**Background**
A robotics laboratory mounts collaborative six-axis arms at benches laid out for people. It needs a tendon-driven humanoid robot hand, right-handed with four fingers and a thumb, that picks up and uses ordinary tools and containers. The arm turns and tilts the hand.

**Goals**
- Each finger bends at the knuckle and at the middle joint separately, and swings sideways. Its last joint needs no motion of its own. The thumb has four separate motions.
- Finger travel from straight: knuckle at least 95°, middle joint at least 115°, sideways at least 25° each way from its resting direction.
- Any joint crosses its full travel in 0.7 s or less, unloaded.
- Payload: 7 kg hanging in the closed hand for short lifts, and 3 kg held for as long as wished.
- 0.5 kg on one fingertip, with the digit straight, for short lifts.
- Each fingertip reports contact force up to 15 N.
- Smooth handles don't slip and aren't marked.

**Constraints**
- Mounts on an ISO 9409-1-50-4-M6 tool flange.
- From the arm's face to the straight fingertips: at most 400 mm. Behind the wrist, everything but the plugged-in cables stays inside a 125 mm square. The palm is at most 95 mm wide without the thumb.
- Mass: at most 1.4 kg.
- Supply: 12 V, 170 W. Commands come over USB. Either of the arm's two 24 V safety outputs must be able to cut motor power alone.
- Dry indoor use.
- A slack tendon is tightened, and a failed motor replaced, with hand tools and without destroying a part.
- 40 hands a year, from a small robotics workshop. It has no hard moulds or press tools, and assembles by hand at the bench.

# The design

**What the hand has to pull**

The motions add up to sixteen driven axes: three for each finger and four for the thumb. Three cases size them.

- **Hanging load.** 7 kg is 69 N. With the handle's pull 33 mm from the knuckle axes, the four knuckles need 69 × 0.033 = 2.3 N m together.
- **Straight fingertip.** 4.9 N acts 104 mm from the knuckle's rolling contact and 138 mm from the sideways pivot: 0.51 and 0.68 N m.
- **Speed.** The knuckle travels 130° end to end, so 0.7 s asks for 186°/s.

**1. Sixteen motors go behind the wrist, in two crossed storeys**

A bus servo with enough torque measures 20 × 34 × 26 mm. Sixteen fill 283 cm³, while a palm of 81 × 65 × 27 mm encloses 142 cm³, so they can't sit in the palm.

In one ring behind the wrist, four banks of four would need 41 mm from the axis to clear each other's corners. Add 26 mm of servo and 16.5 mm for spools and cover, and the square is 167 mm wide. Two storeys of eight, the second turned by 90°, fit in 110 mm. Each storey is 39 mm long. With front plate, rear section and flange the forearm is 119 mm long.

The arm already moves the hand, so the wrist is a rigid bracket.

**2. The drum radius balances force against speed**

The cord winds at a radius of 3 mm. The servo stalls at 0.92 N m, or 307 N in the cord, but a knot in the 0.5 mm UHMWPE braid holds 225 N. A stored current limit of 0.5 N m caps the pull at 167 N. For continuous holding, 0.18 N m gives 60 N.

- At 4 mm the pull falls to 125 N. Lifting 0.5 kg on a straight index needs about 137 N at the knuckle's spool, after friction.
- At 2 mm the knuckle turns at 390 × 2 / 5.15 = 151°/s and takes 0.86 s.
- At 3 mm it turns at 227°/s and takes 0.57 s.

**3. Two cords for each axis, and no return springs**

A spring that opens the joint would halve the number of cords, but every grip would have to overcome it. The payload margin has no room for that. Each axis therefore has two opposed cords, 32 in all, on two spools per servo. The upper spool clicks round on a 48-tooth ratchet to take up slack, 2π × 3 / 48 = 0.39 mm a step.

**4. Bending joints roll instead of turning on a pin**

A pin joint needs a fork with two bearings. In a link 12 mm wide, two 3 mm bearings leave 6 mm for walls, clearances and up to four cords. Instead, two round link ends roll on each other, with radii of 6 mm at the four fingers' knuckles and 5 mm at the other rolling joints. Each centre takes half the bend.

- Crossed aramid ligaments of 0.7 mm stop the ends from slipping.
- A 0.8 mm acetal link on two pins keeps them in line. Its holes have play, so the rollers carry the pull.
- Cords for the next joint weave round steel pins at the roller centres, so that the knuckle doesn't pull them.
- Two short cords make each finger's last joint follow the middle joint at 2.95 / 4.35 = 0.68.

**5. Sideways swing and thumb base turn on ball bearings**

Each finger base has two 4 × 10 × 3 mm bearings, 7 mm apart between centres. The fingertip load puts 4.9 × 138 / 7 = 97 N on each. With the cords' pull the estimate is 210 N, against a static rating of 270 N.

Six thumb cords bend round the base sleeve between its supports. The estimated worst stress is 665 MPa, so this sleeve is quenched and tempered 42CrMo4, which yields at about 900 MPa in thin bar. The thumb's shorter spread sleeve is stainless 303.

**6. Thirty-two cords reach the digits through a solid palm**

Each cord runs in a PTFE tube of 1.2 mm, from a shoulder in the front plate to a shoulder near its digit. In the palm each tube has its own 1.5 mm channel, whose wall takes the side force. Bends of 10 mm radius keep the pressure on the PTFE to 60 / (10 × 0.5) = 12 MPa at the continuous pull. Curved channels can't be drilled, so the palm is printed in resin.

**7. Soft surfaces, touch and power**

Silicone covers the palm, links and fingertips. A 20 N piezoresistive sensor lies under each tip cap. Its leads loop over the backs of the joints, with length for the full bend; the thumb's also draw on slack in the bracket.

Power enters at 12 V through a 15 A fuse. Two MOSFETs in series feed the servos, and each needs its own safety output to stay on. Eight three-wire leads each serve two servos. Two 25 mm fans draw air past the servos.

**Making, at 40 hands a year**

- **Resin printing:** palm, cover, digit links, spools and front plate, for fine cord ways. Link bodies stand upright to drain; bearing seats are milled and pin holes reamed afterwards.
- **Filament printing:** servo cages, rear section and bracket in PETG; shells in PLA. The two cages are alike, and so are the two shell halves.
- **Silicone moulding:** skin, pads and caps, on cores slightly smaller than the parts they cover. Printed moulds will do, so no hard moulds or press tools are needed.
- **Laser cutting:** spool holders from 1.5 mm 5052 aluminium, joint links from acetal.
- **Machining:** the 6061 flange is milled, with spigot and dowel hole in one set-up. The sleeves are turned.
- **Bought:** 16 servos, 28 ball bearings, pins, wave springs, magnets, fans, sensors, connectors, cord and tube.

**Assembly and service**

1. Build each digit from its tip: knot the cords, pin on the next link, then push on its pad.
2. Put nuts and tubes into the bare palm. Thread the fingers in, screw on the cover, pull on the skin and fit the thumb.
3. Join palm, bracket, front plate and first cage.
4. Load servos by pairs. Wind the cords, fit each spool holder to line the servos up, then tighten their screws.
5. Add the second cage in the same way, then rear section, board and shells.
6. Screw the flange to the arm and the hand to the flange. Two unequally placed pilots allow one position only.

The shells are held by tabs and magnets. With them off, a 1.5 mm key reaches every tensioning wheel. A servo in the front storey comes out only after the storey behind it is removed.

**Check against the brief**

| Target | Verdict |
|---|---|
| Separate motions | Met: 16 |
| Finger travel | Met: knuckle 110°, middle joint 130°, sideways 30° to either side of each finger's resting direction, when its neighbours make way; asked are 95°, 115° and 25° |
| Full travel in 0.7 s | To be tested: 0.57 s at the slowest joint, from the servo's no-load speed |
| 7 kg, short lifts | To be tested: the knuckles close with an estimated 2.4 N m against 2.3 |
| 3 kg held | To be tested, servo heat included: 4 × 60 N × 4.6 mm = 1.1 N m at the knuckles' least lever, against 0.97 |
| 0.5 kg on a fingertip | To be tested: estimated pull up to 137 N, under the 167 N limit |
| Touch to 15 N | To be tested through the silicone caps; the sensors are rated 20 N |
| Grip without slip or marks | To be tested |
| Tool flange | Met: four M6 screws on a 50 mm circle, a 31.47 mm spigot for the 31.5 mm recess, a 6 mm dowel |
| Length, square, palm width | Met: about 352, 110 and 83 mm, against 400, 125 and 95 |
| Mass | Estimated at 1.15 kg; to be weighed |
| 12 V, 170 W | Met at the current limit: (7.7 + 0.15) A × 12 V = 94 W |
| USB and two-channel stop | To be tested on a finished board; the model has only a bare one, and its circuit is still to be laid out |
| Service with hand tools | Tightening met: by ratchet for the 32 cords, by a set screw under the tip cap for each finger's two short ones; servo change to be tried |
| Dry indoor use | Met: it has no seals and needs none |

**Weak spots**

- Friction takes much of the pull at the thumb's outer joints; an estimated 49 to 66% arrives. If less is measured, the channels need gentler routes.
- There are no brakes. After a stop, only friction in gears and cords keeps the grip, and a falling load could hurt someone. Before release, the hand must be made to hold 7 kg with the servo power cut, and be tested so. This need is missed: the model has no means to do it. Without help from friction, the load pulls each knuckle's cord with 2.3 / (4 × 0.0046) = 125 N, which is 0.38 N m at the spool. Still to be worked out are a brake that holds this when the power goes, its room beside the servos, a way to free it by hand, and what the other joints need.
- Joint angles are worked out from the spools, so cord stretch shows up as position error, whose size at full pull is still to be measured.
- The PTFE tubes wear and will need replacing. At the current limit the cords press them with 167 / (10 × 0.5) = 33 MPa, at which PTFE creeps: a harder liner or wider bends must be found before release.
- The thumb's base sleeve has little margin at its worst load. Its fatigue life has yet to be worked out.

design.py (build123d, millimetres) builds the pieces and their assembly, and ends with product, the parts list, where each made piece names the folder of its shop programs. Part 1 of 3:

FILE: design.py
"""Tendon-driven right hand: five digits with rolling joints, sixteen servos in the forearm."""

import functools
import math
from collections import namedtuple
from types import SimpleNamespace

from build123d import *


# ---- Forearm. Its pieces have z toward the arm, x toward the back of the hand, y toward the thumb.
HALF, CORNER, WALL = 55, 33, 2  # half the section; centres of its round corners; shell wall
NOSE = ((0, 53.5), (8, 54.4), (16, 54.9), (24, HALF))  # z, half the section
SEAM_Z, REAR_Z, REAR_HALF, SEAM = 83, 114, 53.5, 0.2
TAB_AT, TAB_W, TAB_IN, TAB_PLAY, TAB_EDGE = 27, 11, 48.5, 0.3, 0.6
PLATE_Z, PLATE_T, PLATE_HALF = 2, 3, 51.5
PORT = (-3, 0, 21, 23)  # way for the leads through bracket and plate: x, y, width, height
VENT_D, VENTS, FAR_VENT = 6.5, ((-31, 33.5), (-22.5, 33.5)), (15, 29)
SPARE_D, SPARE_HOLES = 1.5, (
    (38, -45), (39, -41), (36, -41), (43, -37), (48, -35), (43, -34.5), (47, -17), (49, -14), (45, -14), (45, -6.5),
    (17.5, -45), (17, -41), (-2, -46), (-44, 34.5), (-37.5, 29), (-46, 17), (-46, -21), (-17, 48), (-17, 44), (7, 44))
SEAT_PITCH, SEAT_L, SEAT_OUT = 2.4, 7.5, 49.5  # a servo's two tubes turn in one boss: their spacing, their shoulders' height, its outer face
SEAT_LEVEL, SEAT_W, SEAT_PLAY = (43.5, 46), (5.6, 10), 0.2  # for each cage, where the lower tendon crosses the plate and the boss's width; its play on the cage
MAGNET_D, MAGNET_T, MAGNET_Y, MAGNET_Z = 4, 2, 4.5, (8, 24)  # four pairs hold a shell with 14 N

# ---- Servo cages, two alike and crossed
SERVO_W, SERVO_L, SERVO_T, HORN_D, HORN_T, HORN_END = 20, 34, 23, 16, 3, 9.5
HORN_PCD, SERVO_HOLE_X, SERVO_HOLE_Y, SERVO_HOLE_DEPTH, SOCKET_X, SOCKET_Y = 12, 8, -22.5, 6, 6.5, -8
SERVO_HOLES = [(s * SERVO_HOLE_X, SERVO_HOLE_Y + y) for s in (1, -1) for y in (0, 30)]
SERVO_PITCH, FLOOR_T, CAGE_H, CAGE_R, CAGE_HALF = 20.5, 4.5, 39, 38.5, 42.6
SERVO_X = [(k - 1.5) * SERVO_PITCH for k in range(4)]
HORN_Z = FLOOR_T + SERVO_L - HORN_END
COLUMN_W, COLUMN_IN, TIE_X, TIE_Y, SERVO_HOLE_D, VENT_DEPTH = 18.4, 27.5, 5.5, 32, 2.5, 3.2
KEYS, KEY_D, KEY_H = (32, -30), 3, 2  # two pilots, unequally far from the axis, locate each storey one way round
CAGE_PORT = (20, 42)
POST_X, POST_Z, POST_D, POST_HOLE, GUSSET_T, GUSSET_Z = 19.5, 19, 6, 8, 2.4, 9
END_T, END_H, BUTTRESS_Y, BUTTRESS_H, BUTTRESS_R = 1.6, 26, 33.9, 19, 18.7  # end walls, and the buttresses that they tie together
LEDGE_X, LEDGE_Y, LEDGE_Z, LEDGE_FOOT = (48.7, 52.5), 29.5, 15, 8.4  # on each buttress: a holder stands on two
STALL, HOLD, NO_LOAD, VOLTS, SERVO_AMPS = 0.92, 0.18, 390, 12, 0.88  # of a servo: N m, N m, degrees a second, supply, stalled
LIMIT = 0.5  # N m, by the current limit stored in each servo: 167 N in a tendon whose knots hold 225 N

# ---- Spools, z from the face of the servo horn.
DRUM_R, SPOOL_R, WHEEL_R, SPOOL_H = 2.75, 8, 9.5, 11.3
LOWER_GROOVE, UPPER_GROOVE, HORN_SEAT, HORN_RECESS, HORN_SCREWS = (2.8, 5), (8.1, 10.3), 1.2, (5, 1), (0, 180, 270)
RATCHET_Z, RATCHET_T, RATCHET_IN = 5.8, 0.8, 6.5
TEETH, TOOTH_IN, TOOTH_W, TOOTH_H = 48, 7.5, 0.8, 0.35  # a click takes up 0.4 mm, or 12 N
NOTCH_D, TURNS, SPOOL_EYE, SPOOL_KNOT = 4.3, 3, 4.4, 1.5  # the eye's distance from the axis, and the depth of its knot's pocket
TOMMY_HOLES, TOMMY_D, TOMMY_AT = 8, 1.6, 7.4
SPINDLE_L, SPOOL_BEARING, BEARING_FLANGE = 14, (3, 7, 2), (8.1, 0.5)  # ball bearing F683: bore, outside, width; its flange
WAVE, WAVE_FREE, WAVE_FITTED, WAVE_SEAT = (3.6, 4.4, 0.1), 1.9, 1.2, (4.8, 0.4)  # wave spring: bore, outside, strip; it presses with 3 N; its recess
BEARING_Z = SPOOL_H - WAVE_SEAT[1] + WAVE_FITTED
HOLDER_Z = BEARING_Z + BEARING_FLANGE[1]
HOLDER_T, HOLDER_HALF, HOLDER_EDGE, HOLDER_R, HOLDER_HOLE, HOLDER_HEAD = 1.5, 35.5, 5.3, 1, 2.2, 3.8
BANK_TURNS = (0, 180, 90, 270)  # back, palm side, thumb side, little finger's side
LEVELS = [CAGE_R + sum(groove) / 2 for groove in (LOWER_GROOVE, UPPER_GROOVE)]  # of the tendons, from the forearm's axis

# ---- Rear section and flange
DECK_T, RECESS_HALF, RECESS_IN, RECESS_END, MOUTH_Z, MOUTH_HALF = 3, 31, 38, 111, 102, 22
WINDOW_Y, WINDOW_Z, WINDOW_W, WINDOW_R = 7.5, 100.5, 22, 1.5
INLET_AT, INLET_D, PLUG, PLUG_GRIP = (-42, -48, 104), 12, (10.2, 5.2, 12), (9, 0.3)  # the grip's hollow: behind the mouth, deep
PRY_NOTCH, SHELL_NOTCH = ((-39, -30), (-HALF, -51), (REAR_Z - 1, REAR_Z)), (12, 1)  # in both seams, at two opposite corners
FAN, FAN_T, FAN_PITCH, FAN_Z, GUARD_BAR = 25, 7, 20, 98.6, 1.6
RIB_X, RIB_Y, RIB_H, AIR_PORT = 27, 10.5, 7, (46.5, 21, 8, 14)  # on the deck; ways for air round the servos: x, y, width, height
MAIN_W, MAIN_H, MAIN_Z, MAIN_HOLE, BOARD_T, BOARD_R = 96, 54, 101, (30, 23), 1.6, 2
MAIN_SLOT = (6, 0, 44, 13)  # the leads come up through it: x, y, width, height
BUS_AT = [(MAIN_SLOT[0] + 11.2 * (k - 1.5), y) for y in (14.5, -14.5) for k in range(4)]  # sockets on the main board
FAN_AT, SENSE_AT, SUPPLY_AT = [(-22, 23), (-22, -23)], [(32.5, 6.2 * (k - 2)) for k in range(5)], [(-44, -8), (-44, -14)]
USB_Y, STOP_X, STOP_Y, STOP_PITCH, STOP_PEG = 3.2, -36, 14, 2.5, 9.68  # on the board's edge; the window passes a USB-C overmould of 12.35 x 6.5 and a latched Nano-Fit 2 x 2 plug
BOLT_X, BOLT_Y, BOLT_HEAD, FLANGE_T, FLANGE_EDGE = 24, 47.5, 9, 5, 1
# ISO 9409-1-50-4-M6 tool flange: bolt circle, centring spigot and dowel.
ISO_PCD, SPIGOT_D, SPIGOT_H, SPIGOT_EDGE, DOWEL_D, DOWEL_FIT = 50, 31.47, 4, 0.5, 6, 5.98
POCKET_IN, POCKET_DEPTH, POCKET_R, POCKET_L, PILOT_D = 33, 3, 5.5, 62, 4
PILOTS = ((0, BOLT_Y), (10, -BOLT_Y))  # the hand fits its flange one way round only

# ---- Wrist bracket
FOOT, FOOT_T, FOOT_SCREW, NUT_SUNK = (-23, 21, 24.5), 5, (16.5, 14.5), 1.2  # x from, x to, half height
KNEE_Z, KNEE = -15, (-13.5, 17, 23.5)
HEEL_AT, HEEL_TILT, HEEL_PAD, HEEL_PAD_T, HEEL_SCREW = (-30, -2.6), 12, (18, 30), 6, 8
CHEEK_T, HEEL_WEB = 4, 12.6
LEAD_PORT, HEEL_PILOT, CHEEK_HOLE_Z, CHEEK_HOLE_D = 5.5, 8, -12, 4.5  # port and hole pass a sensor's plug of 3 x 2.8

# ---- Palm. Hand and digits have x toward the tips, y toward the palm side, z toward the thumb.
PALM_ROWS = (  # z, x from, x to, share of the full thickness
    (-44, 38, 47.5, 0.42), (-43, 30, 49, 0.66), (-40.5, 21.5, 50, 0.85), (-36.5, 13, 51, 0.96), (-32, 6.5, 52.5, 1), (-25, -1, 55.5, 1), (-17, -7, 59.5, 1),
    (-6, -10, 63.5, 1), (6, -10, 65.5, 1), (17, -9, 64.5, 1), (25, -4, 62, 1), (30, 11, 59.5, 0.98), (33.5, 28, 57, 0.86), (36, 39, 55, 0.6), (37.3, 46, 53, 0.3))
PALM_THICK, BACK_THICK, FRONT_THICK = 14.5, 13, 9.8  # from the middle plane, at the heel and at the fingers
SKIN_T, PALM_WALL, SLOT_HALF = 1.2, 2, 5.3
STRETCH = 0.2  # the silicone is moulded so much tighter, all round, than what it is pulled over
BULKHEAD, GUIDE_PITCH = (-10.5, -7), 2.2
COVER_SCREWS, COVER_SEAT = ((47.5, 15.8), (46.5, -3), (34.5, -20.5), (19, -32)), -6.4
COVER_EDGE = ((38.5, 60), (38.5, 19.5), (31, 19.5), (31, 8), (13, -12), (13, -60))  # x, z
LEAD_WAY = ((6.5, 0, 0), (36, -8, -5))  # from the heel's middle to the hollow in the cover
NUT_WAY, NUT_SLOT = 6.6, (6, 8.6)  # the heel's two nuts go in through its middle and along a slot
THUMB_Z, LUG_R, LUG_REAR, LUG_FRONT, THUMB_WALL = 34, 5, (5.5, 10), (32.3, 37.5), (20.5, 23.8)
SKIN_EDGE = ((0, 0), (7, 3), (8, 13), (33, 17), (40, 30))  # round the thumb's seat, x and z
GUIDES = [(k - 2.5) * GUIDE_PITCH for k in range(6)]  # across a finger's root
LEAD_GROOVE = ((-16, 20), (-6.4, -5), (-5.2, -3.2))  # from a finger's pivot, where its leads pass under the cover
CHANNEL_D, CHANNEL_R, SEAT_R, SEAT_FLOOR = 1.5, 10, 12, 1  # the tubes' ways: bore, bends in palm and front plate (12 and 10 MPa on the PTFE at 60 N), shoulder
# The axis that each servo drives, bank by bank, and where the channel of each of its tendons turns: inside the heel, and further on.
CHANNELS = {
    "little knuckle": (((2.5, 0, -22), (9.5, 0.5, -24)), ((1.5, -4.5, -20.5), (12, 2, -21))),
    "ring spread": (((1, -8.5, -6.5), (30.5, 8.5, -3.5)), ((1, -8, -10.5), (7, 1.5, -14.5))),
    "ring knuckle": (((4, 0, -12), (10, 3, -13)), ((3, -5, 1), (16.5, -3.5, 6))),
    "little spread": (((1.5, -5, -7), (14.5, 1, -19.5)), ((1.5, -4.5, -2), (22, -3, -30.5))),
    "ring middle joint": (((11, 3, 1.5), (18.5, 1, -2)), ((0.5, 8.5, 4.5), (15, 1, -7))),
    "index middle joint": (((3, 10, 6), (23, 5, 16.5)), ((3, 10, 3.5), (18.5, 7.5, 12))),
    "middle middle joint": (((2.5, 10, 1.5), (35, 0.5, 6)), ((4.5, 9, -1), (34, 2, 4))),
    "index spread": (((1.5, 11, -5.5), (21, 10.5, 13.5)), ((2, 10.5, -9), (18, 8, 1))),
    "middle knuckle": (((8, -4.5, 11.5), (34, -0.5, 2.5)), ((2.5, -4.5, 17.5), (24.5, -2.5, 8.5))),
    "little middle joint": (((1.5, -9.5, 14.5), (20.5, -1, -24.5)), ((16.5, 11.5, 0.5), (24, 2, -27))),
    "middle spread": (((5, 3, 14.5), (18.5, 2, 13)), ((18.5, -1, 5.5), (31, -0.5, 0.5))),
    "index knuckle": (((2.5, 4.5, 18), (28.5, 1, 15)), ((11, 0.5, 12), (37.5, -2.5, 25))),
    "thumb base": (((8, 7, -10.5), (12, 5, 1)), ((0.5, -2.5, -19.5), (12, -7.5, -9.5))),
    "thumb end joint": (((6.5, 4, -10.5), (15.5, 5, -3)), ((1, -5, -18), (12, -9.5, -3))),
    "thumb spread": (((1.5, -7.5, -17.5), (11.5, -8.5, -11.5)), ((1, 3.5, -20.5), (10, 10, -11))),
    "thumb knuckle": (((2, -8, -14.5), (19, -9.5, 14.5)), ((6, 5, -18), (17, 5.5, -5.5))),
}

# ---- Digits
LINK_W, LINK_T, GAP = 12, 10, 0.3
KNUCKLE_R, ROLLER_R, RUN_OUT = 6, 5, 9  # rollers, and the radius at which their slots are clear of them
LIGAMENT_Z, GROOVE_W, GROOVE_DEPTH = 4.3, 1.4, 1.1
SLOT_W, SLIT_W, SWING = 1.2, 0.8, (-10, 65)  # a roller's middle slot, the slit on each side for cords that pass, and the joint link's swing
PIN_D, PIN_L, GUIDE_L, SPREAD_PIN_L, SPREAD_EDGE, END_PLAY = 2.5, 8, 6, 16, 0.2, 0.1
JOINT_T, JOINT_EYE, JOINT_WAIST, JOINT_HOLE = 0.8, 4.3, 2, 2.7  # a joint link
LEVER = {KNUCKLE_R: 5.15, ROLLER_R: 4.35}  # of an extensor in its groove. The flexor's is the same on average, so that the pair keeps its length within 0.25
LEAST_LEVER = 0.9  # the flexor's share of it at a straight joint
GUIDE_AT, PASS_AT = {KNUCKLE_R: (-4.2, 3.6), ROLLER_R: (-4.2, 2.8)}, (-5.2, -0.4)  # steel pins behind a roller: for its flexor, and for tendons that pass
KEEL_X, KEEL_SUNK, KEEL_R, FLEXOR_KNOT = 0.8, 1.3, 1.75, (4.8, -2.7, -1.3)  # the flexor lies still on a keel of the next roller; its knot, from the keel
BACK_FLOOR, BACK_ROOF, BACK_EYE, BACK_KNOT = 3.4, 1.2, (4.5, -4, 0), (8.5, -3.3, 1.4)  # the extensor's groove, its depth where that closes, its eye and knot
HUB_R, LIP_AT, LIP_R, COUPLING_KNOT = 2.7, (4.2, 6.2), 4, (-4.3, -2, 2.2)  # for the end joint's two cords, at the middle joint
TIP_KNOT, TAKE_UP = (16.6, -0.4, 0), (6, 13)  # the knot of the tip's extensor, and the ends of a slit on its way
TAKE_UP_X, TAKE_UP_Y, TAKE_UP_D, TAKE_UP_L = 9.8, -1, 2, 4  # a set screw bends the cord into that slit: its point and size
TAKE_UP_PILOT, TAKE_UP_DEPTH = 1.7, 6  # it forms its own thread, which grips it
COMB = ((4.7, 6.5), (-8, -4.5), (-1.8, 1.8))  # on the tip link's back: the leads' sleeves stop against it
BOSS_R, SPREAD_DRUM, SPREAD_KNOT = 6.5, 6, (8.5, 4.3)  # round a finger's pivot
THROAT, THROAT_T, THROAT_BEND = ((-8, 10), (0.5, 2.8), (7, 2.8)), 1.2, 8.6  # four tendons pass that pivot in a flat way: its edge in x and z
TIP_BIGHT, THUMB_TIE = 7.2, 20  # cross grooves for the ligaments
RIDGE = ((14, 1.6, 1.4, 5), (21, 1.8, 1.2, 6), (23.5, 2.7, 1.3, 6.4), (26.5, 3.2, 2.4, 5.7))  # on a finger base: x, half width at its foot and at its crest, height
TIP_SLOT = (2, 2.8, 0.8)  # round the tip link's pin: between centres, wide, deep
BASE_L, BASE_SEAM, ANCHOR_X, ANCHOR_Y, ANCHOR_Z, CLAMP_GAP = 28, 14, 18.5, 4.2, 4, 0.4
LONG_L, SHORT_L, MIDDLE_L, TIP_L, THUMB_L = 36, 34, 26, 22, 34
PAD_MIDDLE, PAD_LIP = (9, 8.8, 8, 3), (7.4, 6.3, 7.2, 5)  # half width, palm side, back, squareness
PADS = {"Long pad": (4.2, LONG_L - 2.8), "Short pad": (4.2, SHORT_L - 2.8), "Middle pad": (2.8, MIDDLE_L - 2.8), "Thumb pad": (11.5, THUMB_L - 2.8, 1)}  # from, to, extra girth
CAP_ROWS = (  # x, half width, palm side, back, squareness
    (4.5, 8, 7.4, 9.8, 3.5), (8, 8.8, 8.8, 9.4, 3.2), (12, 9.2, 9.6, 7.8, 3), (16, 9.2, 9.6, 6.4, 2.8), (19.5, 8.8, 8.8, 5.6, 2.7),
    (22.5, 7.8, 7.3, 4.9, 2.6), (24.8, 6.2, 5.5, 3.8, 2.4), (26.1, 4.2, 3.7, 2.4, 2.2), (26.6, 2, 2, 0.8, 2))
NOTCH_X, NOTCH_W, NOSE_X, DIMPLE_AT, DIMPLE_R = (11, 25), 3.8, 12, (17.5, -11.5), 8
CLEFT, CLEFT_D = ((24.5, -6), (31, 6)), 6  # the notch runs out over the cap's end in a round groove
STUD_D, STUD_H, PAD_STUD, CAP_STUD = 4, 0.7, 16, 9  # studs inside the silicone sit in the links' sides
SENSOR_X, SENSOR, SLEEVE_X, TAIL_Y = 13, (6, 1, 6), 18.5, -7.3
BLOCK_X, BLOCK_W, BLOCK_R, SPREAD_AT, DRUM_X, HEAD_SUNK = (10.3, 32), 19, 6, (26.5, 11.5), 11.5, 0.8
JOINT_DRUM, DRUM_KNOT, THUMB_KNOT = 5.4, (7.1, 128), (9.8, 2.2)  # the drums of the thumb's pin joints, and where their tendons are knotted
BRIDGE, BRIDGE_X, BRIDGE_PITCH, BRIDGE_R = (2, 7), 20.2, 1.5, 4.5  # across the thumb block, with a curved eye for each of six tendons
TONGUE_W, TONGUE_R, CROSS_X, CROSS_ROOM = 4.2, 4.6, 7.6, (10, 5.4, 3.4)  # its tongue reaches into the thumb link, where four tendons cross over a pin
# In their row: tendon (side 1 bends or spreads), the side on which it passes the base sleeve, y and z of its eye.
BRIDGE_EYES = ((("spread", -1), -1, LIGAMENT_Z, 3.2), (("knuckle", 1), 1, -0.5, 4.4), (("end joint", 1), -1, 1.1, 4.4),
               (("end joint", -1), 1, -1.1, 4.4), (("knuckle", -1), -1, 0.5, 4.4), (("spread", 1), 1, -LIGAMENT_Z, 3.2))
THUMB_ROWS = {1: -5.5, -1: -3.3}  # y at which they leave the palm, by that side
LARGE = (4, 8, 3)  # the thumb's ball bearings, MR84: bore, outside, width
SPREAD_BEARING = (4, 10, 3)  # the fingers', MR104: rated 270 N at rest, and asked 210 N by 0.5 kg on a straight finger
CORD_D, LIGAMENT_D, TUBE_D, LEAD_D, TAIL_D, BUS_D = 0.5, 0.7, 1.2, 0.8, 1.5, 1.2  # the tendons are UHMWPE braid of 500 N, the ligaments aramid, the tubes PTFE
BORE_D, EYE_D, KNOT_D, PILOT_M2, LEAD_IN = 1.1, 0.8, 2.2, 1.6, 0.3  # a cord's long way, the eye that stops its knot, and the knot's pocket
TUBE_FRICTION, GUIDE_FRICTION = 0.05, 0.1  # of the braid in PTFE, and on steel or resin

# ---- Sizes that follow from these
AXES = list(CHANNELS)
CORD_R, JOINT_ARM, SPREAD_ARM, HUB_ARM, SLEEVE_ARM, PIN_ARM, KEEL_ARM, LIP_ARM = (r + CORD_D / 2 for r in (DRUM_R, JOINT_DRUM, SPREAD_DRUM, HUB_R, LARGE[0] / 2, PIN_D / 2, KEEL_R, LIP_R))
TRACK, MID_SWING = (SLOT_W + SLIT_W) / 2, sum(SWING) / 2
LEAD_Y = -LINK_T / 2 - LEAD_D / 2 - 0.15  # the sensor's leads lie on a link's back, in a channel of its pad
PIN_HOLE, SPREAD_HOLE, SHOULDER_Y = PIN_D + 0.03, LARGE[0] + 0.03, LINK_T / 2 + END_PLAY
JOURNAL_D, SLEEVE_BORE, SLEEVE_EDGE = LARGE[0] - 0.02, 2.6, 0.2
SPINDLE_SEAT, HOLDER_SEAT, LARGE_SEAT, SPREAD_SEAT = (d + 0.02 for d in (*SPOOL_BEARING[:2], LARGE[1], SPREAD_BEARING[1]))  # with play for adhesive: a press fit would craze the resin
SPOOL_BORE = SPOOL_BEARING[0] + 0.1
BASE_SPAN = (LUG_REAR[0] - 1.5, LUG_FRONT[1] - 2)  # from the screw's head to its nut
BASE_SLEEVE, SPREAD_SLEEVE = BASE_SPAN[1] - BASE_SPAN[0], BLOCK_W - 2 * HEAD_SUNK

Finger = namedtuple("Finger", "name x z first spread knuckle middle end")  # pivot, first link, and the angles as drawn
FINGERS = (
    Finger("index", 55, 26, LONG_L, 7, 0, 0, 8),
    Finger("middle", 58.5, 6, LONG_L, 2, 6, 20, 45),
    Finger("ring", 53, -13, SHORT_L, -7, 30, 26, 42),
    Finger("little", 42, -31, SHORT_L, -12, 38, 30, 33),
)
THUMB_POSE = dict(base=35, spread=27, knuckle=48, end=19)
RANGE = {"spread": (-30, 30), "knuckle": (-20, 110), "middle": (-20, 130), "thumb base": (-15, 90), "thumb spread": (-35, 55), "thumb knuckle": (-20, 115), "thumb end": (-20, 100)}
COUPLING = round(HUB_ARM / LEVER[ROLLER_R], 2)  # a finger's end joint follows its middle joint so far
# The leads' loop at each rolling joint, from the knuckle on: how far it leans toward the thumb, and what it has to spare at full bend
LOOPS = {"index": ((75, 14), (-25, 1), (0, 1)), "middle": ((65, 9), (20, 1), (20, 1)), "ring": ((15, 3), (40, 1), (45, 1)), "little": ((70, 12), (45, 1), (10, 1)),
         "thumb": ((0, -5), (0, -5))}  # the thumb's draw the rest from a bight in the bracket

# ---- Frames
AXIS_Z = 57.2
ARM = Plane(origin=(0, 0, AXIS_Z), x_dir=(0, 1, 0), z_dir=(1, 0, 0)).location
HAND = Pos(*HEEL_AT, AXIS_Z) * Rot(0, 0, 180 - HEEL_TILT)
HEEL = ARM.inverse() * HAND * Plane.YZ.location  # the heel's face, among the forearm's pieces
INLET = Plane(origin=INLET_AT, x_dir=(1, 0, 0), z_dir=(0, -1, 0)).location
BANK = Plane.YZ.location  # in a cage: x along the bank, y toward the arm, z outward
CAGE_Z = PLATE_Z + PLATE_T
BACKWARD = Rot(0, 180, 0)  # a roller that faces the wrist
LOW = (Align.CENTER, Align.CENTER, Align.MIN)
HIGH = (Align.CENTER, Align.CENTER, Align.MAX)
SIDES = (1, -1)


def polar(r, angle):
    return r * math.cos(math.radians(angle)), r * math.sin(math.radians(angle))


def four(x, y):
    return [(i * x, j * y) for i in SIDES for j in SIDES]


def square(z, half):
    """The forearm's section."""
    with BuildSketch(Plane.XY.offset(z)) as section:
        RectangleRounded(2 * half, 2 * half, half - CORNER)
    return section.sketch


def oval(n, count=20):
    """Points round a unit superellipse: n = 2 is a circle, 6 nearly a square."""
    rays = [polar(1, 360 * k / count) for k in range(count)]
    return [(c / (size := (abs(c) ** n + abs(s) ** n) ** (1 / n)), s / size) for c, s in rays]


def skin_through(sections):
    """A smooth solid through closed sections, each a list of points."""
    return Solid.make_loft([Wire([Edge.make_spline([Vector(p) for p in points], periodic=True, parameters=list(range(len(points) + 1)))]) for points in sections])


def rod(start, end, d):
    way = Vector(end) - Vector(start)
    return Solid.make_cylinder(d / 2, way.length, Plane(origin=start, z_dir=way))


def block(x, y, z):
    """A box between three pairs of bounds."""
    return Solid.make_box(x[1] - x[0], y[1] - y[0], z[1] - z[0], Plane((x[0], y[0], z[0])))


def spot(frame, x=0, y=0, z=0):
    return (frame * Pos(x, y, z)).position


def bends(corners, r):
    """Each inner corner of a way with bends of radius r: its place, how far its bend reaches, and the headings before and after."""
    points = [Vector(p) for p in corners]
    headings = [(b - a).normalized() for a, b in zip(points, points[1:])]
    return [(p, r * math.tan(math.radians(u.get_angle(v)) / 2), u, v) for p, u, v in zip(points[1:], headings, headings[1:])]


def duct(corners, d, r):
    """A round way for a cord or tube, with bends of radius r."""
    with BuildLine() as path:
        last = corners[0]
        for p, reach, before, after in bends(corners, r):
            Line(last, p - before * reach)
            TangentArc(p - before * reach, last := p + after * reach, tangent=before)
        Line(last, corners[-1])
    with BuildPart() as way_through:
        with BuildSketch(Plane(origin=corners[0], z_dir=Vector(corners[1]) - Vector(corners[0]))):
            Circle(d / 2)
        sweep(path=path.wire())
    return way_through.part


def meets(point, r, turn):
    """The angle at which a cord from this point meets a drum at the origin, to go round it anticlockwise (1) or clockwise (-1)."""
    return math.degrees(math.atan2(point[1], point[0]) + turn * math.acos(r / math.hypot(*point)))


def tangent(first, second):
    """The ends of a cord's straight run between two round guides. A guide is x, y, z and the cord's radius on it: negative if the cord goes clockwise, 0 at a knot."""
    dx, dy, _, dr = (b - a for a, b in zip(first, second))
    heading = math.degrees(math.atan2(dy, dx) - math.asin(dr / math.hypot(dx, dy)))
    return [Vector(x, y, z) + Vector(polar(r, heading - 90)) for x, y, z, r in (first, second)]


# ================================================================ forearm


def guide_holes(bank):
    """Where a bank's four pairs of tendons cross the front plate, along the bank."""
    gathered = (-13, -8, 13, 23)  # the rear cage's pairs meet in two bundles
    return (SERVO_X, SERVO_X, [-x for x in reversed(gathered)], gathered)[bank]


@functools.cache
def tube_ways():
    """The corners of all 32 tubes, in the hand: from a shoulder in the front plate, through the heel, to a shoulder at their digit."""
    ways = []
    for k, axis in enumerate(AXES):
        for j, side in enumerate(SIDES):
            seat = HAND.inverse() * ARM * tube_seat(k, j)
            plate = [spot(seat, 0, 0, SEAT_L), seat.position]
            ways.append([*plate, *map(Vector, CHANNELS[axis][j]), *tube_end(axis, side)[:2]])
    return ways


def tube_seat(k, j):
    """Where tendon j of servo k crosses the front plate's inner face; z points to where it leaves its drum."""
    bank, place = divmod(k, 4)
    corner = Vector(LEVELS[1] if j else SEAT_LEVEL[bank // 2], guide_holes(bank)[place] + SIDES[j] * SEAT_PITCH / 2, CAGE_Z)
    drum = Vector(LEVELS[j], SERVO_X[place] + SIDES[j] * CORD_R, CAGE_Z + bank // 2 * CAGE_H + HORN_Z)
    return Rot(0, 0, BANK_TURNS[bank]) * Plane(origin=corner, z_dir=drum - corner).location


def make_shell():
    """Half of the cover; the other half is the same piece turned about the forearm's axis."""
    with BuildPart() as shell:
        for inset, mode in ((0, Mode.ADD), (WALL, Mode.SUBTRACT)):
            loft([square(z, half - inset) for z, half in NOSE], mode=mode)
            extrude(square(NOSE[-1][0], HALF - inset), SEAM_Z - SEAM - NOSE[-1][0], mode=mode)
        chamfer(shell.faces().sort_by(Axis.Z)[0].outer_wire().edges(), 0.6)
        # Tabs before and behind the front plate, bevelled toward it
        for z, way, t, inner, outer in ((0, 1, PLATE_Z - TAB_PLAY, TAB_IN, 52.7), (CAGE_Z + TAB_PLAY + 1.5, -1, 1.5, PLATE_HALF - 1.5, 53.3)):
            with BuildPart(mode=Mode.PRIVATE) as tab:
                add(block((inner, outer), ((1 - TAB_W) / 2, (TAB_W - 1) / 2), sorted((z, z + way * t))))
                chamfer(tab.faces().sort_by(Axis.Z, reverse=way > 0)[0].edges(), TAB_EDGE)
            with PolarLocations(0, 4), Locations((0, TAB_AT), (0, -TAB_AT)):
                add(tab.part)
        with BuildSketch():
            edge, far = CORNER + SEAM / 2, 2 * HALF
            Polygon((-edge, far), (-far, far), (-far, -far), (edge - SEAM, -far), (edge - SEAM, -CORNER), (-edge, CORNER), align=None)
        extrude(amount=SEAM_Z, mode=Mode.INTERSECT)
        with Locations(Pos(-CORNER, -CORNER, SEAM_Z) * Rot(0, 0, 45)):  # pry notch
            Box(HALF, *SHELL_NOTCH, align=HIGH, mode=Mode.SUBTRACT)
        # Tongue under the other half's edge
        with BuildSketch(Plane.XY.offset(CAGE_Z + CAGE_H - 16)):
            inner = WALL - HALF
            Polygon((CORNER - 4, inner - 1), (CORNER - 0.5, inner - 1), (CORNER - 0.5, inner + 0.4), (CORNER + 3, inner + 0.5), (CORNER + 3, inner + 1.8), (CORNER - 4, inner + 1.8), align=None)
        extrude(amount=10)
        # Rib that carries the magnets to the rear cage
        z0, z1 = (CAGE_Z + CAGE_H + z for z in MAGNET_Z)
        with BuildSketch(Plane.XZ):
            Polygon((1 - HALF, z0 - 6), (-CAGE_HALF, z0 - 5), (-CAGE_HALF, z1 + 5), (1 - HALF, z1 + 5), align=None)
        extrude(amount=2 * MAGNET_Y, both=True)
        with Locations(Plane.YZ.offset(-CAGE_HALF)), Locations(*[(s * MAGNET_Y, z) for s in SIDES for z in (z0, z1)]):
            Hole(MAGNET_D / 2 + 0.05, MAGNET_T)
    return shell.part


def make_front_plate():
    seats = [duct(corners[:3], CHANNEL_D, SEAT_R) for corners in tube_ways()]
    with BuildPart() as plate:
        extrude(square(0, PLATE_HALF), PLATE_T)
        with BuildSketch():  # pilot for the bracket
            with Locations(PORT[:2]):
                RectangleRounded(PORT[2] - 0.4, PORT[3] - 0.4, 2.8)
        extrude(amount=-1.5)
        with BuildSketch(Plane.XY.offset(-2)):
            with Locations(PORT[:2]):
                RectangleRounded(PORT[2] - 3.6, PORT[3] - 3.6, 2)
            with Locations(*[(x, s * y) for x, y in (*VENTS, FAR_VENT) for s in SIDES]):
                Circle(VENT_D / 2)
            with Locations(*four(*FOOT_SCREW)):
                Circle(1.7)
            with Locations(*SPARE_HOLES):
                Circle(SPARE_D / 2)
        extrude(amount=2 + PLATE_T, mode=Mode.SUBTRACT)
        with Locations(*[(x, 0, PLATE_T) for x in KEYS]):  # for two dowels
            Hole(KEY_D / 2 + 0.05, KEY_H)
        # Each tube follows a wide bend into a boss and stops on a shoulder
        for bank, turn in enumerate(BANK_TURNS):
            inner = (CAGE_R, CAGE_HALF)[bank // 2] + SEAT_PLAY  # under load it leans on the first cage
            with BuildSketch(Plane(Rot(0, 0, turn)).offset(PLATE_T)):
                with Locations(*[((inner + SEAT_OUT) / 2, y) for y in guide_holes(bank)]):
                    Rectangle(SEAT_OUT - inner, SEAT_W[bank // 2])
            extrude(amount=SEAT_L + SEAT_FLOOR)
        chamfer(plate.edges().group_by(Axis.Z)[-1], 0.5)
        with Locations((ARM * Pos(0, 0, PLATE_Z)).inverse() * HAND):
            add(seats, mode=Mode.SUBTRACT)
        with Locations(*[Pos(0, 0, -PLATE_Z) * tube_seat(k, j) * Pos(0, 0, SEAT_L) for k in range(len(AXES)) for j in (0, 1)]):
            Cylinder(EYE_D / 2, 2 * SEAT_FLOOR, align=LOW, mode=Mode.SUBTRACT)
    return plate.part


def buttresses():
    """The two of one bank, round inside the shell's corners. Each ledge is a corbel that reaches round the tendons."""
    face, foot = CAGE_R + HOLDER_Z - END_PLAY, LEDGE_FOOT
    with BuildPart() as ledge:
        with BuildSketch(Plane.YZ.offset(LEDGE_X[0])):
            Polygon((LEDGE_Y, LEDGE_Z), (LEDGE_Y, LEDGE_Z - 1), (BUTTRESS_Y, foot), (HOLDER_HALF, foot), (HOLDER_HALF, LEDGE_Z), align=None)
        extrude(amount=LEDGE_X[1] - LEDGE_X[0])
        split(bisect_by=Plane(origin=(face, 0, foot), z_dir=(-1, 0, 1)))
    with BuildPart() as pair:
        with BuildSketch():
            with Locations((CAGE_R, BUTTRESS_Y)):
                Rectangle(face - CAGE_R, CAGE_HALF - BUTTRESS_Y, align=(Align.MIN, Align.MIN))
            with Locations((CORNER, CORNER)):
                Circle(BUTTRESS_R, mode=Mode.INTERSECT)
        extrude(amount=BUTTRESS_H)
        add(ledge.part)
        add(flat([(CAGE_R, BUTTRESS_H), (LEDGE_X[0], LEDGE_Z), (HALF, LEDGE_Z), (HALF, BUTTRESS_H)], 0, CAGE_HALF), mode=Mode.SUBTRACT)
        with BuildSketch(Plane.YZ.offset(CAGE_R)):  # a way to the outermost servo screw
            with Locations((SERVO_X[-1] + SERVO_HOLE_X, HORN_Z + SERVO_HOLE_Y)):
                Circle(2.3)
        extrude(amount=HOLDER_Z, mode=Mode.SUBTRACT)
        mirror(about=Plane.XZ)
    return pair.part


def make_cage():
    """A box with two walls for the servos' faces and two columns that carry the next storey. The tendons pull each holder onto two buttresses."""
    corners = buttresses()
    with BuildPart() as cage:
        with BuildSketch():
            Rectangle(2 * CAGE_R, 2 * CAGE_HALF)
            RectangleRounded(*CAGE_PORT, 3, mode=Mode.SUBTRACT)
            with Locations(*[(x, s * y) for x, y in (*VENTS, FAR_VENT) for s in SIDES]):
                Circle(VENT_D / 2, mode=Mode.SUBTRACT)
            with Locations(*[(x, 0) for x in KEYS]):
                Circle(KEY_D / 2 + 0.1, mode=Mode.SUBTRACT)
        extrude(amount=FLOOR_T)
        with Locations(*[(0, s * (CAGE_HALF - END_T / 2)) for s in SIDES]):
            Box(2 * CAGE_R, END_T, END_H, align=LOW)
        with PolarLocations(0, 2):
            add(corners)
        with BuildSketch(Plane.XY.offset(FLOOR_T)):  # grooves lead the air under the outer servos to the vents
            with Locations(*[(x, s * (y + CAGE_HALF) / 2) for x, y in VENTS for s in SIDES]):
                SlotCenterToCenter(CAGE_HALF - VENTS[0][1], VENT_D + 0.5, rotation=90)
            for x, y in (VENTS[1], FAR_VENT):
                end = math.copysign(COLUMN_W / 2 + 0.2, x)
                with Locations(*[((x + end) / 2, s * y) for s in SIDES]):
                    Rectangle(abs(x - end), VENT_D - 0.5)
        extrude(amount=-VENT_DEPTH, mode=Mode.SUBTRACT)
        with Locations(Pos(0, 0, FLOOR_T)), Locations(*four(*FOOT_SCREW), *four(TIE_Y, TIE_X)):
            CounterSinkHole(1.7, 3.36, counter_sink_angle=90)
        for turn in (0, 180):
            wall = Plane(Rot(0, 0, turn) * BANK)
            with BuildSketch(wall.offset(CAGE_R - HORN_T)):
                Rectangle(2 * CAGE_HALF, CAGE_H, align=(Align.CENTER, Align.MIN))
                with Locations(*[(x, CAGE_H) for x in SERVO_X]):
                    SlotCenterToCenter(2 * (CAGE_H - HORN_Z), HORN_D + 1, rotation=90, mode=Mode.SUBTRACT)
                with Locations(*[(x + s * SERVO_HOLE_X, HORN_Z + SERVO_HOLE_Y) for x in SERVO_X for s in SIDES]):
                    Circle(SERVO_HOLE_D / 2, mode=Mode.SUBTRACT)  # the holder lines the servos up before these screws go in
            extrude(amount=HORN_T)
            with BuildSketch(wall.offset(CAGE_R)):
                with Locations((POST_X, POST_Z), (-POST_X, POST_Z)):
                    Circle(POST_D / 2)
            extrude(amount=HOLDER_Z)
            with Locations(wall.offset(CAGE_R + HOLDER_Z)), Locations((POST_X, POST_Z), (-POST_X, POST_Z)):
                Hole(PILOT_M2 / 2, POST_HOLE)
            with BuildSketch(*[Plane(Rot(0, 0, turn) * Plane.XZ.offset(s * POST_X).location) for s in SIDES]):  # gussets under the posts
                Polygon((CAGE_R, GUSSET_Z), (CAGE_R + HOLDER_Z, POST_Z - 2), (CAGE_R, POST_Z - 2), align=None)
            extrude(amount=GUSSET_T / 2, both=True)
            # Column
            with BuildSketch(Plane(Rot(0, 0, turn)).offset(FLOOR_T)):
                with Locations((0, (COLUMN_IN + CAGE_HALF) / 2)):
                    Rectangle(COLUMN_W, CAGE_HALF - COLUMN_IN)
            extrude(amount=CAGE_H - FLOOR_T)
            with Locations(Rot(0, 0, turn)):
                with Locations((TIE_X, TIE_Y, CAGE_H), (-TIE_X, TIE_Y, CAGE_H)):
                    Hole(2, 8)
                with Locations(Plane.XZ.offset(-CAGE_HALF)), Locations(*[(s * MAGNET_Y, z) for s in SIDES for z in MAGNET_Z]):
                    Cylinder(MAGNET_D / 2 + 0.05, MAGNET_T, align=LOW, mode=Mode.SUBTRACT)
        with Locations(*[(0, y, CAGE_H) for y in KEYS]):
            Cone(KEY_D / 2, KEY_D / 2 - LEAD_IN, KEY_H, align=LOW)
    return cage.part


def make_rear_section():
    """Holds the main board, the fans and the power inlet; the flange's nuts lie in its two recesses."""
    floor = SEAM_Z + DECK_T
    with BuildPart() as rear:
        loft([square(SEAM_Z, HALF), square(REAR_Z, REAR_HALF)])
        chamfer(rear.faces().sort_by(Axis.Z)[-1].edges(), 0.4)
        with BuildPart(mode=Mode.SUBTRACT):
            loft([square(floor, HALF - WALL - 0.1), square(REAR_Z, REAR_HALF - WALL)])
            with Locations(*[(0, s * (RECESS_IN - WALL + HALF) / 2, floor) for s in SIDES]):
                Box(2 * (RECESS_HALF + WALL), HALF - RECESS_IN + WALL, REAR_Z - floor, align=LOW, mode=Mode.SUBTRACT)
            with Locations(*[(x, y, floor) for x, y in four(*MAIN_HOLE)]):  # posts of the main board
                Cylinder(3.5, MAIN_Z - floor, align=LOW, mode=Mode.SUBTRACT)
            with Locations(INLET):  # seat of the inlet
                add(block((-12, 9.5), (floor - INLET_AT[2], 8), (-PLUG[2] - WALL, 12)), mode=Mode.SUBTRACT)
            with Locations(*[(x, y, floor) for x, y in four((RIB_X + HALF) / 2, RIB_Y)]):  # ribs from the cage's screws to the wall
                Box(HALF - RIB_X, WALL, RIB_H, align=LOW, mode=Mode.SUBTRACT)
        for turn in (0, 180):
            with Locations(Rot(0, 0, turn)):
                add(block((-RECESS_HALF, RECESS_HALF), (RECESS_IN, HALF), (floor, MOUTH_Z)), mode=Mode.SUBTRACT)
                add(block((-RECESS_HALF, RECESS_HALF), (RECESS_IN, REAR_HALF - 1.2), (floor, RECESS_END)), mode=Mode.SUBTRACT)
                add(block((-MOUTH_HALF, MOUTH_HALF), (RECESS_IN, HALF), (floor, RECESS_END)), mode=Mode.SUBTRACT)
                with Locations((BOLT_X, BOLT_Y, REAR_Z), (-BOLT_X, BOLT_Y, REAR_Z)):
                    Hole(2.25, REAR_Z - RECESS_END)
            wall = Plane(Rot(0, 0, turn) * Plane.XZ.offset(-RECESS_IN).location * Pos(0, FAN_Z))
            with BuildSketch(wall):  # air for a fan, behind two bars
                Circle(FAN / 2 - 1.5)
                with GridLocations(FAN / 3, 0, 2, 1):
                    Rectangle(GUARD_BAR, FAN, mode=Mode.SUBTRACT)
                with GridLocations(FAN_PITCH, FAN_PITCH, 2, 2):
                    Circle(1.6)
            extrude(amount=WALL, mode=Mode.SUBTRACT)
            with BuildSketch(wall):  # room for the heads of its screws
                with GridLocations(FAN_PITCH, FAN_PITCH, 2, 2):
                    Circle(2.9)
            extrude(amount=RECESS_IN - HALF, mode=Mode.SUBTRACT)
        with BuildSketch(Plane.XY.offset(RECESS_END)):  # collars that keep the nuts from turning
            with Locations(*four(BOLT_X, BOLT_Y)):
                Circle(5.3)
                RegularPolygon(3.6, 6, major_radius=False, mode=Mode.SUBTRACT)
        extrude(amount=-1.5)
        with BuildSketch(Plane.XY.offset(SEAM_Z)):
            RectangleRounded(*CAGE_PORT, 3, rotation=90)
            with Locations(*four(*AIR_PORT[:2])):
                RectangleRounded(*AIR_PORT[2:], 3)
            with Locations(*[(-x, 0) for x in KEYS]):
                Circle(KEY_D / 2 + 0.1)
            with Locations(*four(TIE_Y, TIE_X)):
                Circle(1.7)
        extrude(amount=DECK_T, mode=Mode.SUBTRACT)
        with Locations(*[(x, y, MAIN_Z) for x, y in four(*MAIN_HOLE)]):
            Hole(2, 6)
        with Locations(*[(x, y, REAR_Z) for x, y in PILOTS]):  # for the flange
            Cone(PILOT_D / 2 - 0.1, PILOT_D / 2 - 0.3, 2, align=LOW)
        with BuildSketch(Plane.YZ.offset(-HALF)):  # window for the USB and stop plugs
            with Locations((WINDOW_Y, REAR_Z)):
                RectangleRounded(WINDOW_W, 2 * (REAR_Z - WINDOW_Z), WINDOW_R)
        extrude(amount=2 * WALL, mode=Mode.SUBTRACT)
        with PolarLocations(0, 2):
            add(block(*PRY_NOTCH), mode=Mode.SUBTRACT)
        # The inlet stops on a shoulder, and a screw's tip in the hollow of its grip keeps it in
        with Locations(INLET):
            with Locations((0, 0, -3)):
                Cylinder(INLET_D / 2, 15, align=LOW, mode=Mode.SUBTRACT)
            Box(PLUG[0] + 0.2, PLUG[1] + 0.2, PLUG[2], align=HIGH, mode=Mode.SUBTRACT)
            Box(PLUG[0] - 2, PLUG[1] - 2, PLUG[2] + WALL, align=HIGH, mode=Mode.SUBTRACT)
            add(rod((0, 0, -PLUG_GRIP[0]), (0, 9, -PLUG_GRIP[0]), PILOT_M2), mode=Mode.SUBTRACT)
    return rear.part


def flange_pockets():
    """Centres and sizes of the four pockets that lighten the flange."""
    wide = REAR_HALF - 5 - POCKET_IN
    return [(s * (POCKET_IN + wide / 2), 0, wide, POCKET_L) for s in SIDES] + [(0, s * (POCKET_IN + 4.5), POCKET_L - 12, 2 * POCKET_R + 1) for s in SIDES]


def make_flange():
    """Closes the forearm and mates with an ISO 9409-1-50-4-M6 tool flange."""
    with BuildPart() as flange:
        extrude(square(0, REAR_HALF), FLANGE_T)
        chamfer(flange.faces().sort_by(Axis.Z)[-1].edges(), FLANGE_EDGE)
        Cylinder(SPIGOT_D / 2, FLANGE_T + SPIGOT_H, align=LOW)
        chamfer(flange.faces().sort_by(Axis.Z)[-1].edges(), SPIGOT_EDGE)
        with BuildSketch():
            for x, y, w, h in flange_pockets():
                with Locations((x, y)):
                    RectangleRounded(w, h, POCKET_R)
        extrude(amount=POCKET_DEPTH, mode=Mode.SUBTRACT)
        with PolarLocations(ISO_PCD / 2, 4, 45):
            Hole(3.3)
        with Locations((0, ISO_PCD / 2)):
            Hole(DOWEL_FIT / 2)
        with Locations(*[(x, y, FLANGE_T) for x, y in four(BOLT_X, BOLT_Y)]):
            CounterSinkHole(2.25, BOLT_HEAD / 2, counter_sink_angle=90)
        with Locations(*PILOTS):
            Hole(PILOT_D / 2)
    return flange.part


def make_bracket():
    """The rigid wrist: a foot on the front plate, two leaning cheeks and a web under the heel."""

    def storey(z, size, inset=0):
        with BuildSketch(Plane.XY.offset(z)) as section:
            with Locations(((size[0] + size[1]) / 2, 0)):
                Rectangle(size[1] - size[0] + 8 * bool(inset), 2 * (size[2] - inset))
        return section.sketch

    def pad(inset=0):
        with BuildSketch(Plane(HEEL * Rot(0, 180, 0))) as section:
            Rectangle(HEEL_PAD[0] + 16 * bool(inset), HEEL_PAD[1] - 2 * inset)
        return section.sketch

    top = PLATE_Z - FOOT_T
    with BuildPart() as hollow:
        loft([storey(top, FOOT, 5), storey(KNEE_Z, KNEE, 5), pad(CHEEK_T)], ruled=True)
        with Locations(HEEL):  # the web between the cheeks leaves room for the tubes on both sides
            Box(HEEL_WEB, 2 * KNEE[2], HEEL_PAD_T, align=HIGH, mode=Mode.SUBTRACT)
    with BuildPart() as bracket:
        loft([storey(PLATE_Z, FOOT), storey(top, FOOT), storey(KNEE_Z, KNEE), pad()], ruled=True)
        add(hollow.part, mode=Mode.SUBTRACT)
        with BuildSketch(Plane.XY.offset(top)):
            with Locations(PORT[:2]):
                RectangleRounded(*PORT[2:], 3)
            with Locations(*four(*FOOT_SCREW)):
                Circle(1.7)
        extrude(amount=FOOT_T, mode=Mode.SUBTRACT)
        with BuildSketch(Plane.XY.offset(top)):  # keeps the nuts from turning
            with Locations(*four(*FOOT_SCREW)):
                RegularPolygon(2.85, 6, major_radius=False)
        extrude(amount=NUT_SUNK, mode=Mode.SUBTRACT)
        with Locations(HEEL):
            Cone(HEEL_PILOT / 2 - 0.1, HEEL_PILOT / 2 - 0.3, 1.5, align=LOW)
            Cylinder(LEAD_PORT / 2, 2 * HEEL_PAD_T, mode=Mode.SUBTRACT)
            with Locations((0, HEEL_SCREW), (0, -HEEL_SCREW)):
                Hole(1.7, HEEL_PAD_T)
        add(rod((PORT[0], -HALF, CHEEK_HOLE_Z), (PORT[0], HALF, CHEEK_HOLE_Z), CHEEK_HOLE_D), mode=Mode.SUBTRACT)  # the thumb's leads pass one cheek
    return bracket.part


# ================================================================ spools


def ratchet_teeth(z, play=0):
    """The upper tendon pulls its spool anticlockwise, against the square faces."""
    back, front = -TOOTH_W / 2, TOOTH_W / 2 + play
    with BuildPart() as teeth:
        with BuildSketch(*[Plane(Rot(0, 0, 360 * k / TEETH) * BANK).offset(TOOTH_IN - 2 * play) for k in range(TEETH)]):
            Polygon((back, z - 0.2), (front, z - 0.2), (front, z + play), (back, z + TOOTH_H + play), align=None)
        extrude(amount=WHEEL_R - TOOTH_IN - 0.1 + 6 * play)
    return teeth.part

def make_lower_spool():
    """Centred on the horn and screwed to it. The tendon goes down an eye under the fourth notch; its knot is tied outside and drawn back along a tunnel."""
    (low, high), pilot, under = LOWER_GROOVE, HORN_RECESS[0] / 2 - 0.05, 0.2 - HORN_RECESS[1]
    with BuildPart() as spool:
        with BuildSketch(Plane.XZ):
            Polygon((1, under), (pilot - LEAD_IN, under), (pilot, under + LEAD_IN), (pilot, 0), (SPOOL_R, 0), (SPOOL_R, low), (DRUM_R, low), (DRUM_R, high), (SPOOL_R, high), (SPOOL_R, RATCHET_Z),
                    (SPINDLE_SEAT / 2 + LEAD_IN, RATCHET_Z), (SPINDLE_SEAT / 2, RATCHET_Z - LEAD_IN), (SPINDLE_SEAT / 2, 0), (1, 0), align=None)
        revolve()
        with Locations(*[(*polar(HORN_PCD / 2, a), RATCHET_Z) for a in HORN_SCREWS]):
            CounterBoreHole(1.1, NOTCH_D / 2, RATCHET_Z - HORN_SEAT)
        with Locations((0, HORN_PCD / 2, high)):
            Cylinder(NOTCH_D / 2, RATCHET_Z - high, align=LOW, mode=Mode.SUBTRACT)
        with BuildSketch():
            SlotCenterPoint((0, SPOOL_R), (0, SPOOL_EYE), KNOT_D)
        extrude(amount=SPOOL_KNOT + 0.2, mode=Mode.SUBTRACT)
        add(rod((0, SPOOL_EYE, 0), (0, SPOOL_EYE, low), EYE_D), mode=Mode.SUBTRACT)
    return spool.part


def make_ratchet():
    """Keyed to the lower spool's notches. A wave spring presses the upper spool into its teeth, and lets it click round to take up slack."""
    with BuildPart() as ratchet:
        with Locations((0, 0, RATCHET_Z)):
            Cylinder(WHEEL_R, RATCHET_T, align=LOW)
            with PolarLocations(HORN_PCD / 2, 4):
                Cylinder(NOTCH_D / 2 - 0.1, RATCHET_Z - LOWER_GROOVE[1], align=HIGH)
        Hole(RATCHET_IN)
        add(ratchet_teeth(RATCHET_Z + RATCHET_T))
    return ratchet.part


def make_upper_spool():
    """Turns on the spindle. Its fluted wheel stands out past the holder, with holes for a 1.5 mm key. The tendon's knot lies under an eye."""
    (low, high), under, foot = UPPER_GROOVE, RATCHET_Z + RATCHET_T, RATCHET_Z + 0.1
    with BuildPart() as spool:
        with BuildSketch(Plane.XZ):
            bore, boss = SPOOL_BORE / 2, RATCHET_IN - 0.2
            Polygon((bore, foot + LEAD_IN), (bore + LEAD_IN, foot), (boss, foot), (boss, under), (WHEEL_R, under), (WHEEL_R, low), (DRUM_R, low),
                    (DRUM_R, high), (WHEEL_R, high), (WHEEL_R, SPOOL_H), (bore, SPOOL_H), align=None)
        revolve()
        add(ratchet_teeth(under, play=0.05), mode=Mode.SUBTRACT)
        with BuildSketch(Plane.XY.offset(high)):
            with PolarLocations(TOMMY_AT, TOMMY_HOLES):
                Circle(TOMMY_D / 2)
            with PolarLocations(WHEEL_R + 0.6, 2 * TOMMY_HOLES, 90 / TOMMY_HOLES):
                Circle(1.2)
            with Locations((0, SPOOL_EYE)):  # lets a needle through to the eye
                Circle(BORE_D / 2)
        extrude(amount=SPOOL_H - high, mode=Mode.SUBTRACT)
        with Locations((0, 0, SPOOL_H)):
            Hole(WAVE_SEAT[0] / 2, WAVE_SEAT[1])
        with Locations(Pos(0, SPOOL_EYE, foot) * Rot(180, 0, 0)):
            CounterBoreHole(EYE_D / 2, KNOT_D / 2, SPOOL_KNOT - 0.1, low - foot)
    return spool.part


def holder_outline():
    return [(HOLDER_HALF, HOLDER_EDGE), (-HOLDER_HALF, HOLDER_EDGE), (-HOLDER_HALF, LEDGE_Z - HORN_Z), (HOLDER_HALF, LEDGE_Z - HORN_Z)]


def make_holder():
    """Its bearings carry the outer ends of four spindles. It stands on the cage's ledges, and the two screws keep it upright."""
    with BuildPart() as holder:
        with BuildSketch() as outline:
            Polygon(*holder_outline(), align=None)
            fillet(outline.vertices(), HOLDER_R)
        extrude(amount=HOLDER_T)
        with Locations(*[Pos(x, 0) * Rot(180, 0, 0) for x in SERVO_X]):
            CounterSinkHole(HOLDER_SEAT / 2, HOLDER_SEAT / 2 + SPREAD_EDGE, counter_sink_angle=90)
        with Locations(*[(s * POST_X, POST_Z - HORN_Z, HOLDER_T) for s in SIDES]):
            CounterSinkHole(HOLDER_HOLE / 2, HOLDER_HEAD / 2, counter_sink_angle=90)
    return holder.part


# ================================================================ palm


@functools.cache
def palm_form(inset):
    """The palm's outside, or a surface that lies so far under it."""
    low, high = PALM_ROWS[0][0], PALM_ROWS[-1][0]
    sections = []
    for z, x0, x1, share in PALM_ROWS:
        z = z + inset * (low + high - 2 * z) / (high - low)
        middle, half = (x0 + x1) / 2, (x1 - x0) / 2 - inset
        points = []
        for k in range(28):
            c, s = polar(1, 360 * k / 28)
            x = middle + half * math.copysign(abs(c) ** 0.8, c)
            heel = PALM_THICK if s > 0 else BACK_THICK
            thick = heel + (FRONT_THICK - heel) * max(x, 0) / x1 - inset
            points.append((x, share * thick * math.copysign((1 - abs(c) ** 5) ** 0.25, s) * (abs(s) > 1e-6), z))
        sections.append(points)
    return skin_through(sections)


def root(finger):
    """A finger's pivot in the palm, pointing as drawn."""
    return Pos(finger.x, 0, finger.z) * Rot(0, -finger.spread, 0)


def bridge_eye(kind, side):
    """The side on which a thumb tendon passes the base sleeve, and its eye in the block."""
    return next((passes, (BRIDGE_X + k * BRIDGE_PITCH, y, z)) for k, (tendon, passes, y, z) in enumerate(BRIDGE_EYES) if tendon == (kind, side))


def tube_end(axis, side):
    """A tube's last corner, its shoulder, and where its tendon is clear of the palm. A finger's two flexors pass the spread pin on opposite sides."""
    digit, kind = axis.split(" ", 1)
    if digit != "thumb":
        z = side * GUIDES[{"middle joint": 3, "knuckle": 1, "spread": 5}[kind]]
        eye = root(next(f for f in FINGERS if f.name == digit)) * Pos(BULKHEAD[1], 0, z) * Rot(0, 90, 0)
    elif kind == "base":
        eye = Pos(DRUM_X, side * JOINT_ARM, THUMB_WALL[1])
    else:  # aimed at the side of the base sleeve
        passes, (x, _, _) = bridge_eye(kind, side)
        y, z = THUMB_ROWS[passes], THUMB_WALL[1]
        eye = Pos(x, y, z) * Rot(meets((y, z - THUMB_Z), SLEEVE_ARM, passes) + 90 * passes - 90, 0, 0)
    return [spot(eye, 0, 0, depth) for depth in (-6 if digit == "thumb" else -5, -SEAT_FLOOR - 0.2, 0.5)]


def flat(points, y0, y1):
    """A prism through the hand's thickness, on an outline in x and z."""
    with BuildPart() as prism:
        with BuildSketch(Plane.XZ.offset(-y1)):
            Polygon(*points, align=None)
        extrude(amount=y1 - y0, dir=(0, -1, 0))
    return prism.part


def cover_room(grow=0):
    """The cover butts against a step in the back of the hand, which takes the tendons' pull from it."""
    return flat([(90, -60), (90, 60), *[(x - grow, z + grow) for x, z in COVER_EDGE]], -30, -SLOT_HALF)


@functools.cache
def palm_core():
    """Palm and cover as one, with a slot for each finger to swing in."""
    bosses = [rod((x, -30, z), (x, 30, z), 4.6) for x, z in COVER_SCREWS]
    edge = [(BULKHEAD[1], 7), (-1, 7), (11, 14), (40, 14)]
    slot = flat(edge + [(x, -z) for x, z in reversed(edge)], -SLOT_HALF, SLOT_HALF)
    with BuildPart() as slots:
        with Locations(*map(root, FINGERS)):
            add(slot)
        add(bosses, mode=Mode.SUBTRACT)
    with BuildPart() as core:
        add(palm_form(SKIN_T))
        lug, nut = LUG_FRONT[1], THUMB_Z - 3.5
        seat = flat([(-30, -60), (0, -60), (0, THUMB_WALL[1]), (lug, THUMB_WALL[1]), (lug, nut), (lug + 3.5, nut), (lug + 3.5, 60), (-30, 60)], -30, 30)
        add([seat, slots.part], mode=Mode.SUBTRACT)
    return core.part


def cover_pilots(play=0):
    """Collars round two of the screws locate the cover."""
    return [Solid.make_cone(2 + play, 2 + play - LEAD_IN, 1 + 2 * play, Plane((x, -SLOT_HALF, z), z_dir=(0, 1, 0))) for x, z in COVER_SCREWS[::3]]


def pivots(side):
    """A shoulder for the inner ring of each finger's spread bearing, and the hole for its pin."""
    faces = [Pos(f.x, side * SHOULDER_Y, f.z) * Rot(-90 * side, 0, 0) for f in FINGERS]
    with BuildPart() as shoulders, Locations(*faces):
        Cylinder(2.6, 2 * GAP, align=LOW)
    with BuildPart() as holes, Locations(*faces):
        Cylinder(SPREAD_HOLE / 2, LINK_T, align=LOW)
        Cone(SPREAD_HOLE / 2 + SPREAD_EDGE, SPREAD_HOLE / 2, SPREAD_EDGE, align=LOW)
    return shoulders.part, holes.part


def make_palm():
    """Solid, with a channel for each tube: pushed in at the heel, it slides to its shoulder, and the channel's wall takes the tendon's pull."""
    shoulders, holes = pivots(1)
    channels = [duct([heel + (plate - heel) * (heel.X + 2) / (heel.X - plate.X), heel, *rest], CHANNEL_D, CHANNEL_R) for _, plate, heel, *rest in tube_ways()]
    ends = [tube_end(axis, side) for axis in AXES for side in SIDES]
    with BuildPart() as palm:
        add(palm_core())
        add(cover_room(0.15), mode=Mode.SUBTRACT)
        add(shoulders)
        add(holes, mode=Mode.SUBTRACT)
        # Two lugs for the thumb
        for x0, x1, foot in ((0, LUG_REAR[1], 9.5), (*LUG_FRONT, 7.5)):
            with BuildSketch(Plane.YZ.offset(x0)):
                Polygon((-foot, THUMB_WALL[1] - 1), (foot, THUMB_WALL[1] - 1), (LUG_R - 0.2, THUMB_Z + 1.4), (0.2 - LUG_R, THUMB_Z + 1.4), align=None)
                with Locations((0, THUMB_Z)):
                    Circle(LUG_R)
            extrude(amount=x1 - x0)
        add(flat([(-1, THUMB_WALL[0]), (0, THUMB_WALL[0]), (LUG_REAR[0], THUMB_Z + LUG_R + 1), (-1, THUMB_Z + LUG_R + 1)], -30, 30), mode=Mode.SUBTRACT)
        with BuildSketch(Plane.XY.offset(THUMB_Z - LUG_R)):  # bevels beside the screw's head
            for s in SIDES:
                Polygon((0, s * 0.5), (3, s * 1.5), (8, s * 8), (0, s * 8), align=None)
        extrude(amount=2 * LUG_R, dir=(0, 0, 1), mode=Mode.SUBTRACT)
        # The sleeve lies in both lugs, and stands proud of the floor under its screw's head
        for x, way in ((BLOCK_X[0] - END_PLAY, -1), (BLOCK_X[1] + END_PLAY, 1)):  # shoulders for the inner rings
            add(rod((x, 0, THUMB_Z), (x + way, 0, THUMB_Z), 5.2))
        with Locations(Plane.YZ), Locations((0, THUMB_Z)):
            Cylinder(SPREAD_HOLE / 2, LUG_FRONT[1], align=LOW, mode=Mode.SUBTRACT)
            Cylinder(2.5, BASE_SPAN[0] + END_PLAY, align=LOW, mode=Mode.SUBTRACT)
            with Locations((0, 0, BASE_SPAN[0] + END_PLAY)):
                Cone(SPREAD_HOLE / 2 + SPREAD_EDGE, SPREAD_HOLE / 2, SPREAD_EDGE, align=LOW, mode=Mode.SUBTRACT)
        with BuildSketch(Plane.YZ.offset(BASE_SPAN[1])):
            with Locations((0, THUMB_Z)):
                RegularPolygon(2.55, 6, major_radius=False)
        extrude(amount=LUG_FRONT[1] - BASE_SPAN[1], mode=Mode.SUBTRACT)
        # Heel: the bracket's pilot, the slot for its two nuts and the leads' way to the cover
        add([rod((0, 0, 0), (2, 0, 0), HEEL_PILOT), rod((0, 0, 0), (NUT_SLOT[1], 0, 0), NUT_WAY), rod(*LEAD_WAY, LEAD_PORT)], mode=Mode.SUBTRACT)
        add([rod((0, 0, s * HEEL_SCREW), (NUT_SLOT[1] + 2.5, 0, s * HEEL_SCREW), 3.4) for s in SIDES], mode=Mode.SUBTRACT)
        with BuildSketch(Plane.YZ.offset(NUT_SLOT[0])):
            Rectangle(5.7, 2 * HEEL_SCREW)
            with Locations((0, HEEL_SCREW), (0, -HEEL_SCREW)):
                RegularPolygon(2.85, 6, major_radius=False, rotation=90)
        extrude(amount=NUT_SLOT[1] - NUT_SLOT[0], mode=Mode.SUBTRACT)
        add([*cover_pilots(0.1), *[rod((x, -SLOT_HALF, z), (x, 1, z), PILOT_M2) for x, z in COVER_SCREWS]], mode=Mode.SUBTRACT)
        add(channels + [rod(shoulder, out, EYE_D) for _, shoulder, out in ends], mode=Mode.SUBTRACT)
    return palm.part


def lead_grooves():
    return [root(f) * block(*LEAD_GROOVE) for f in FINGERS]
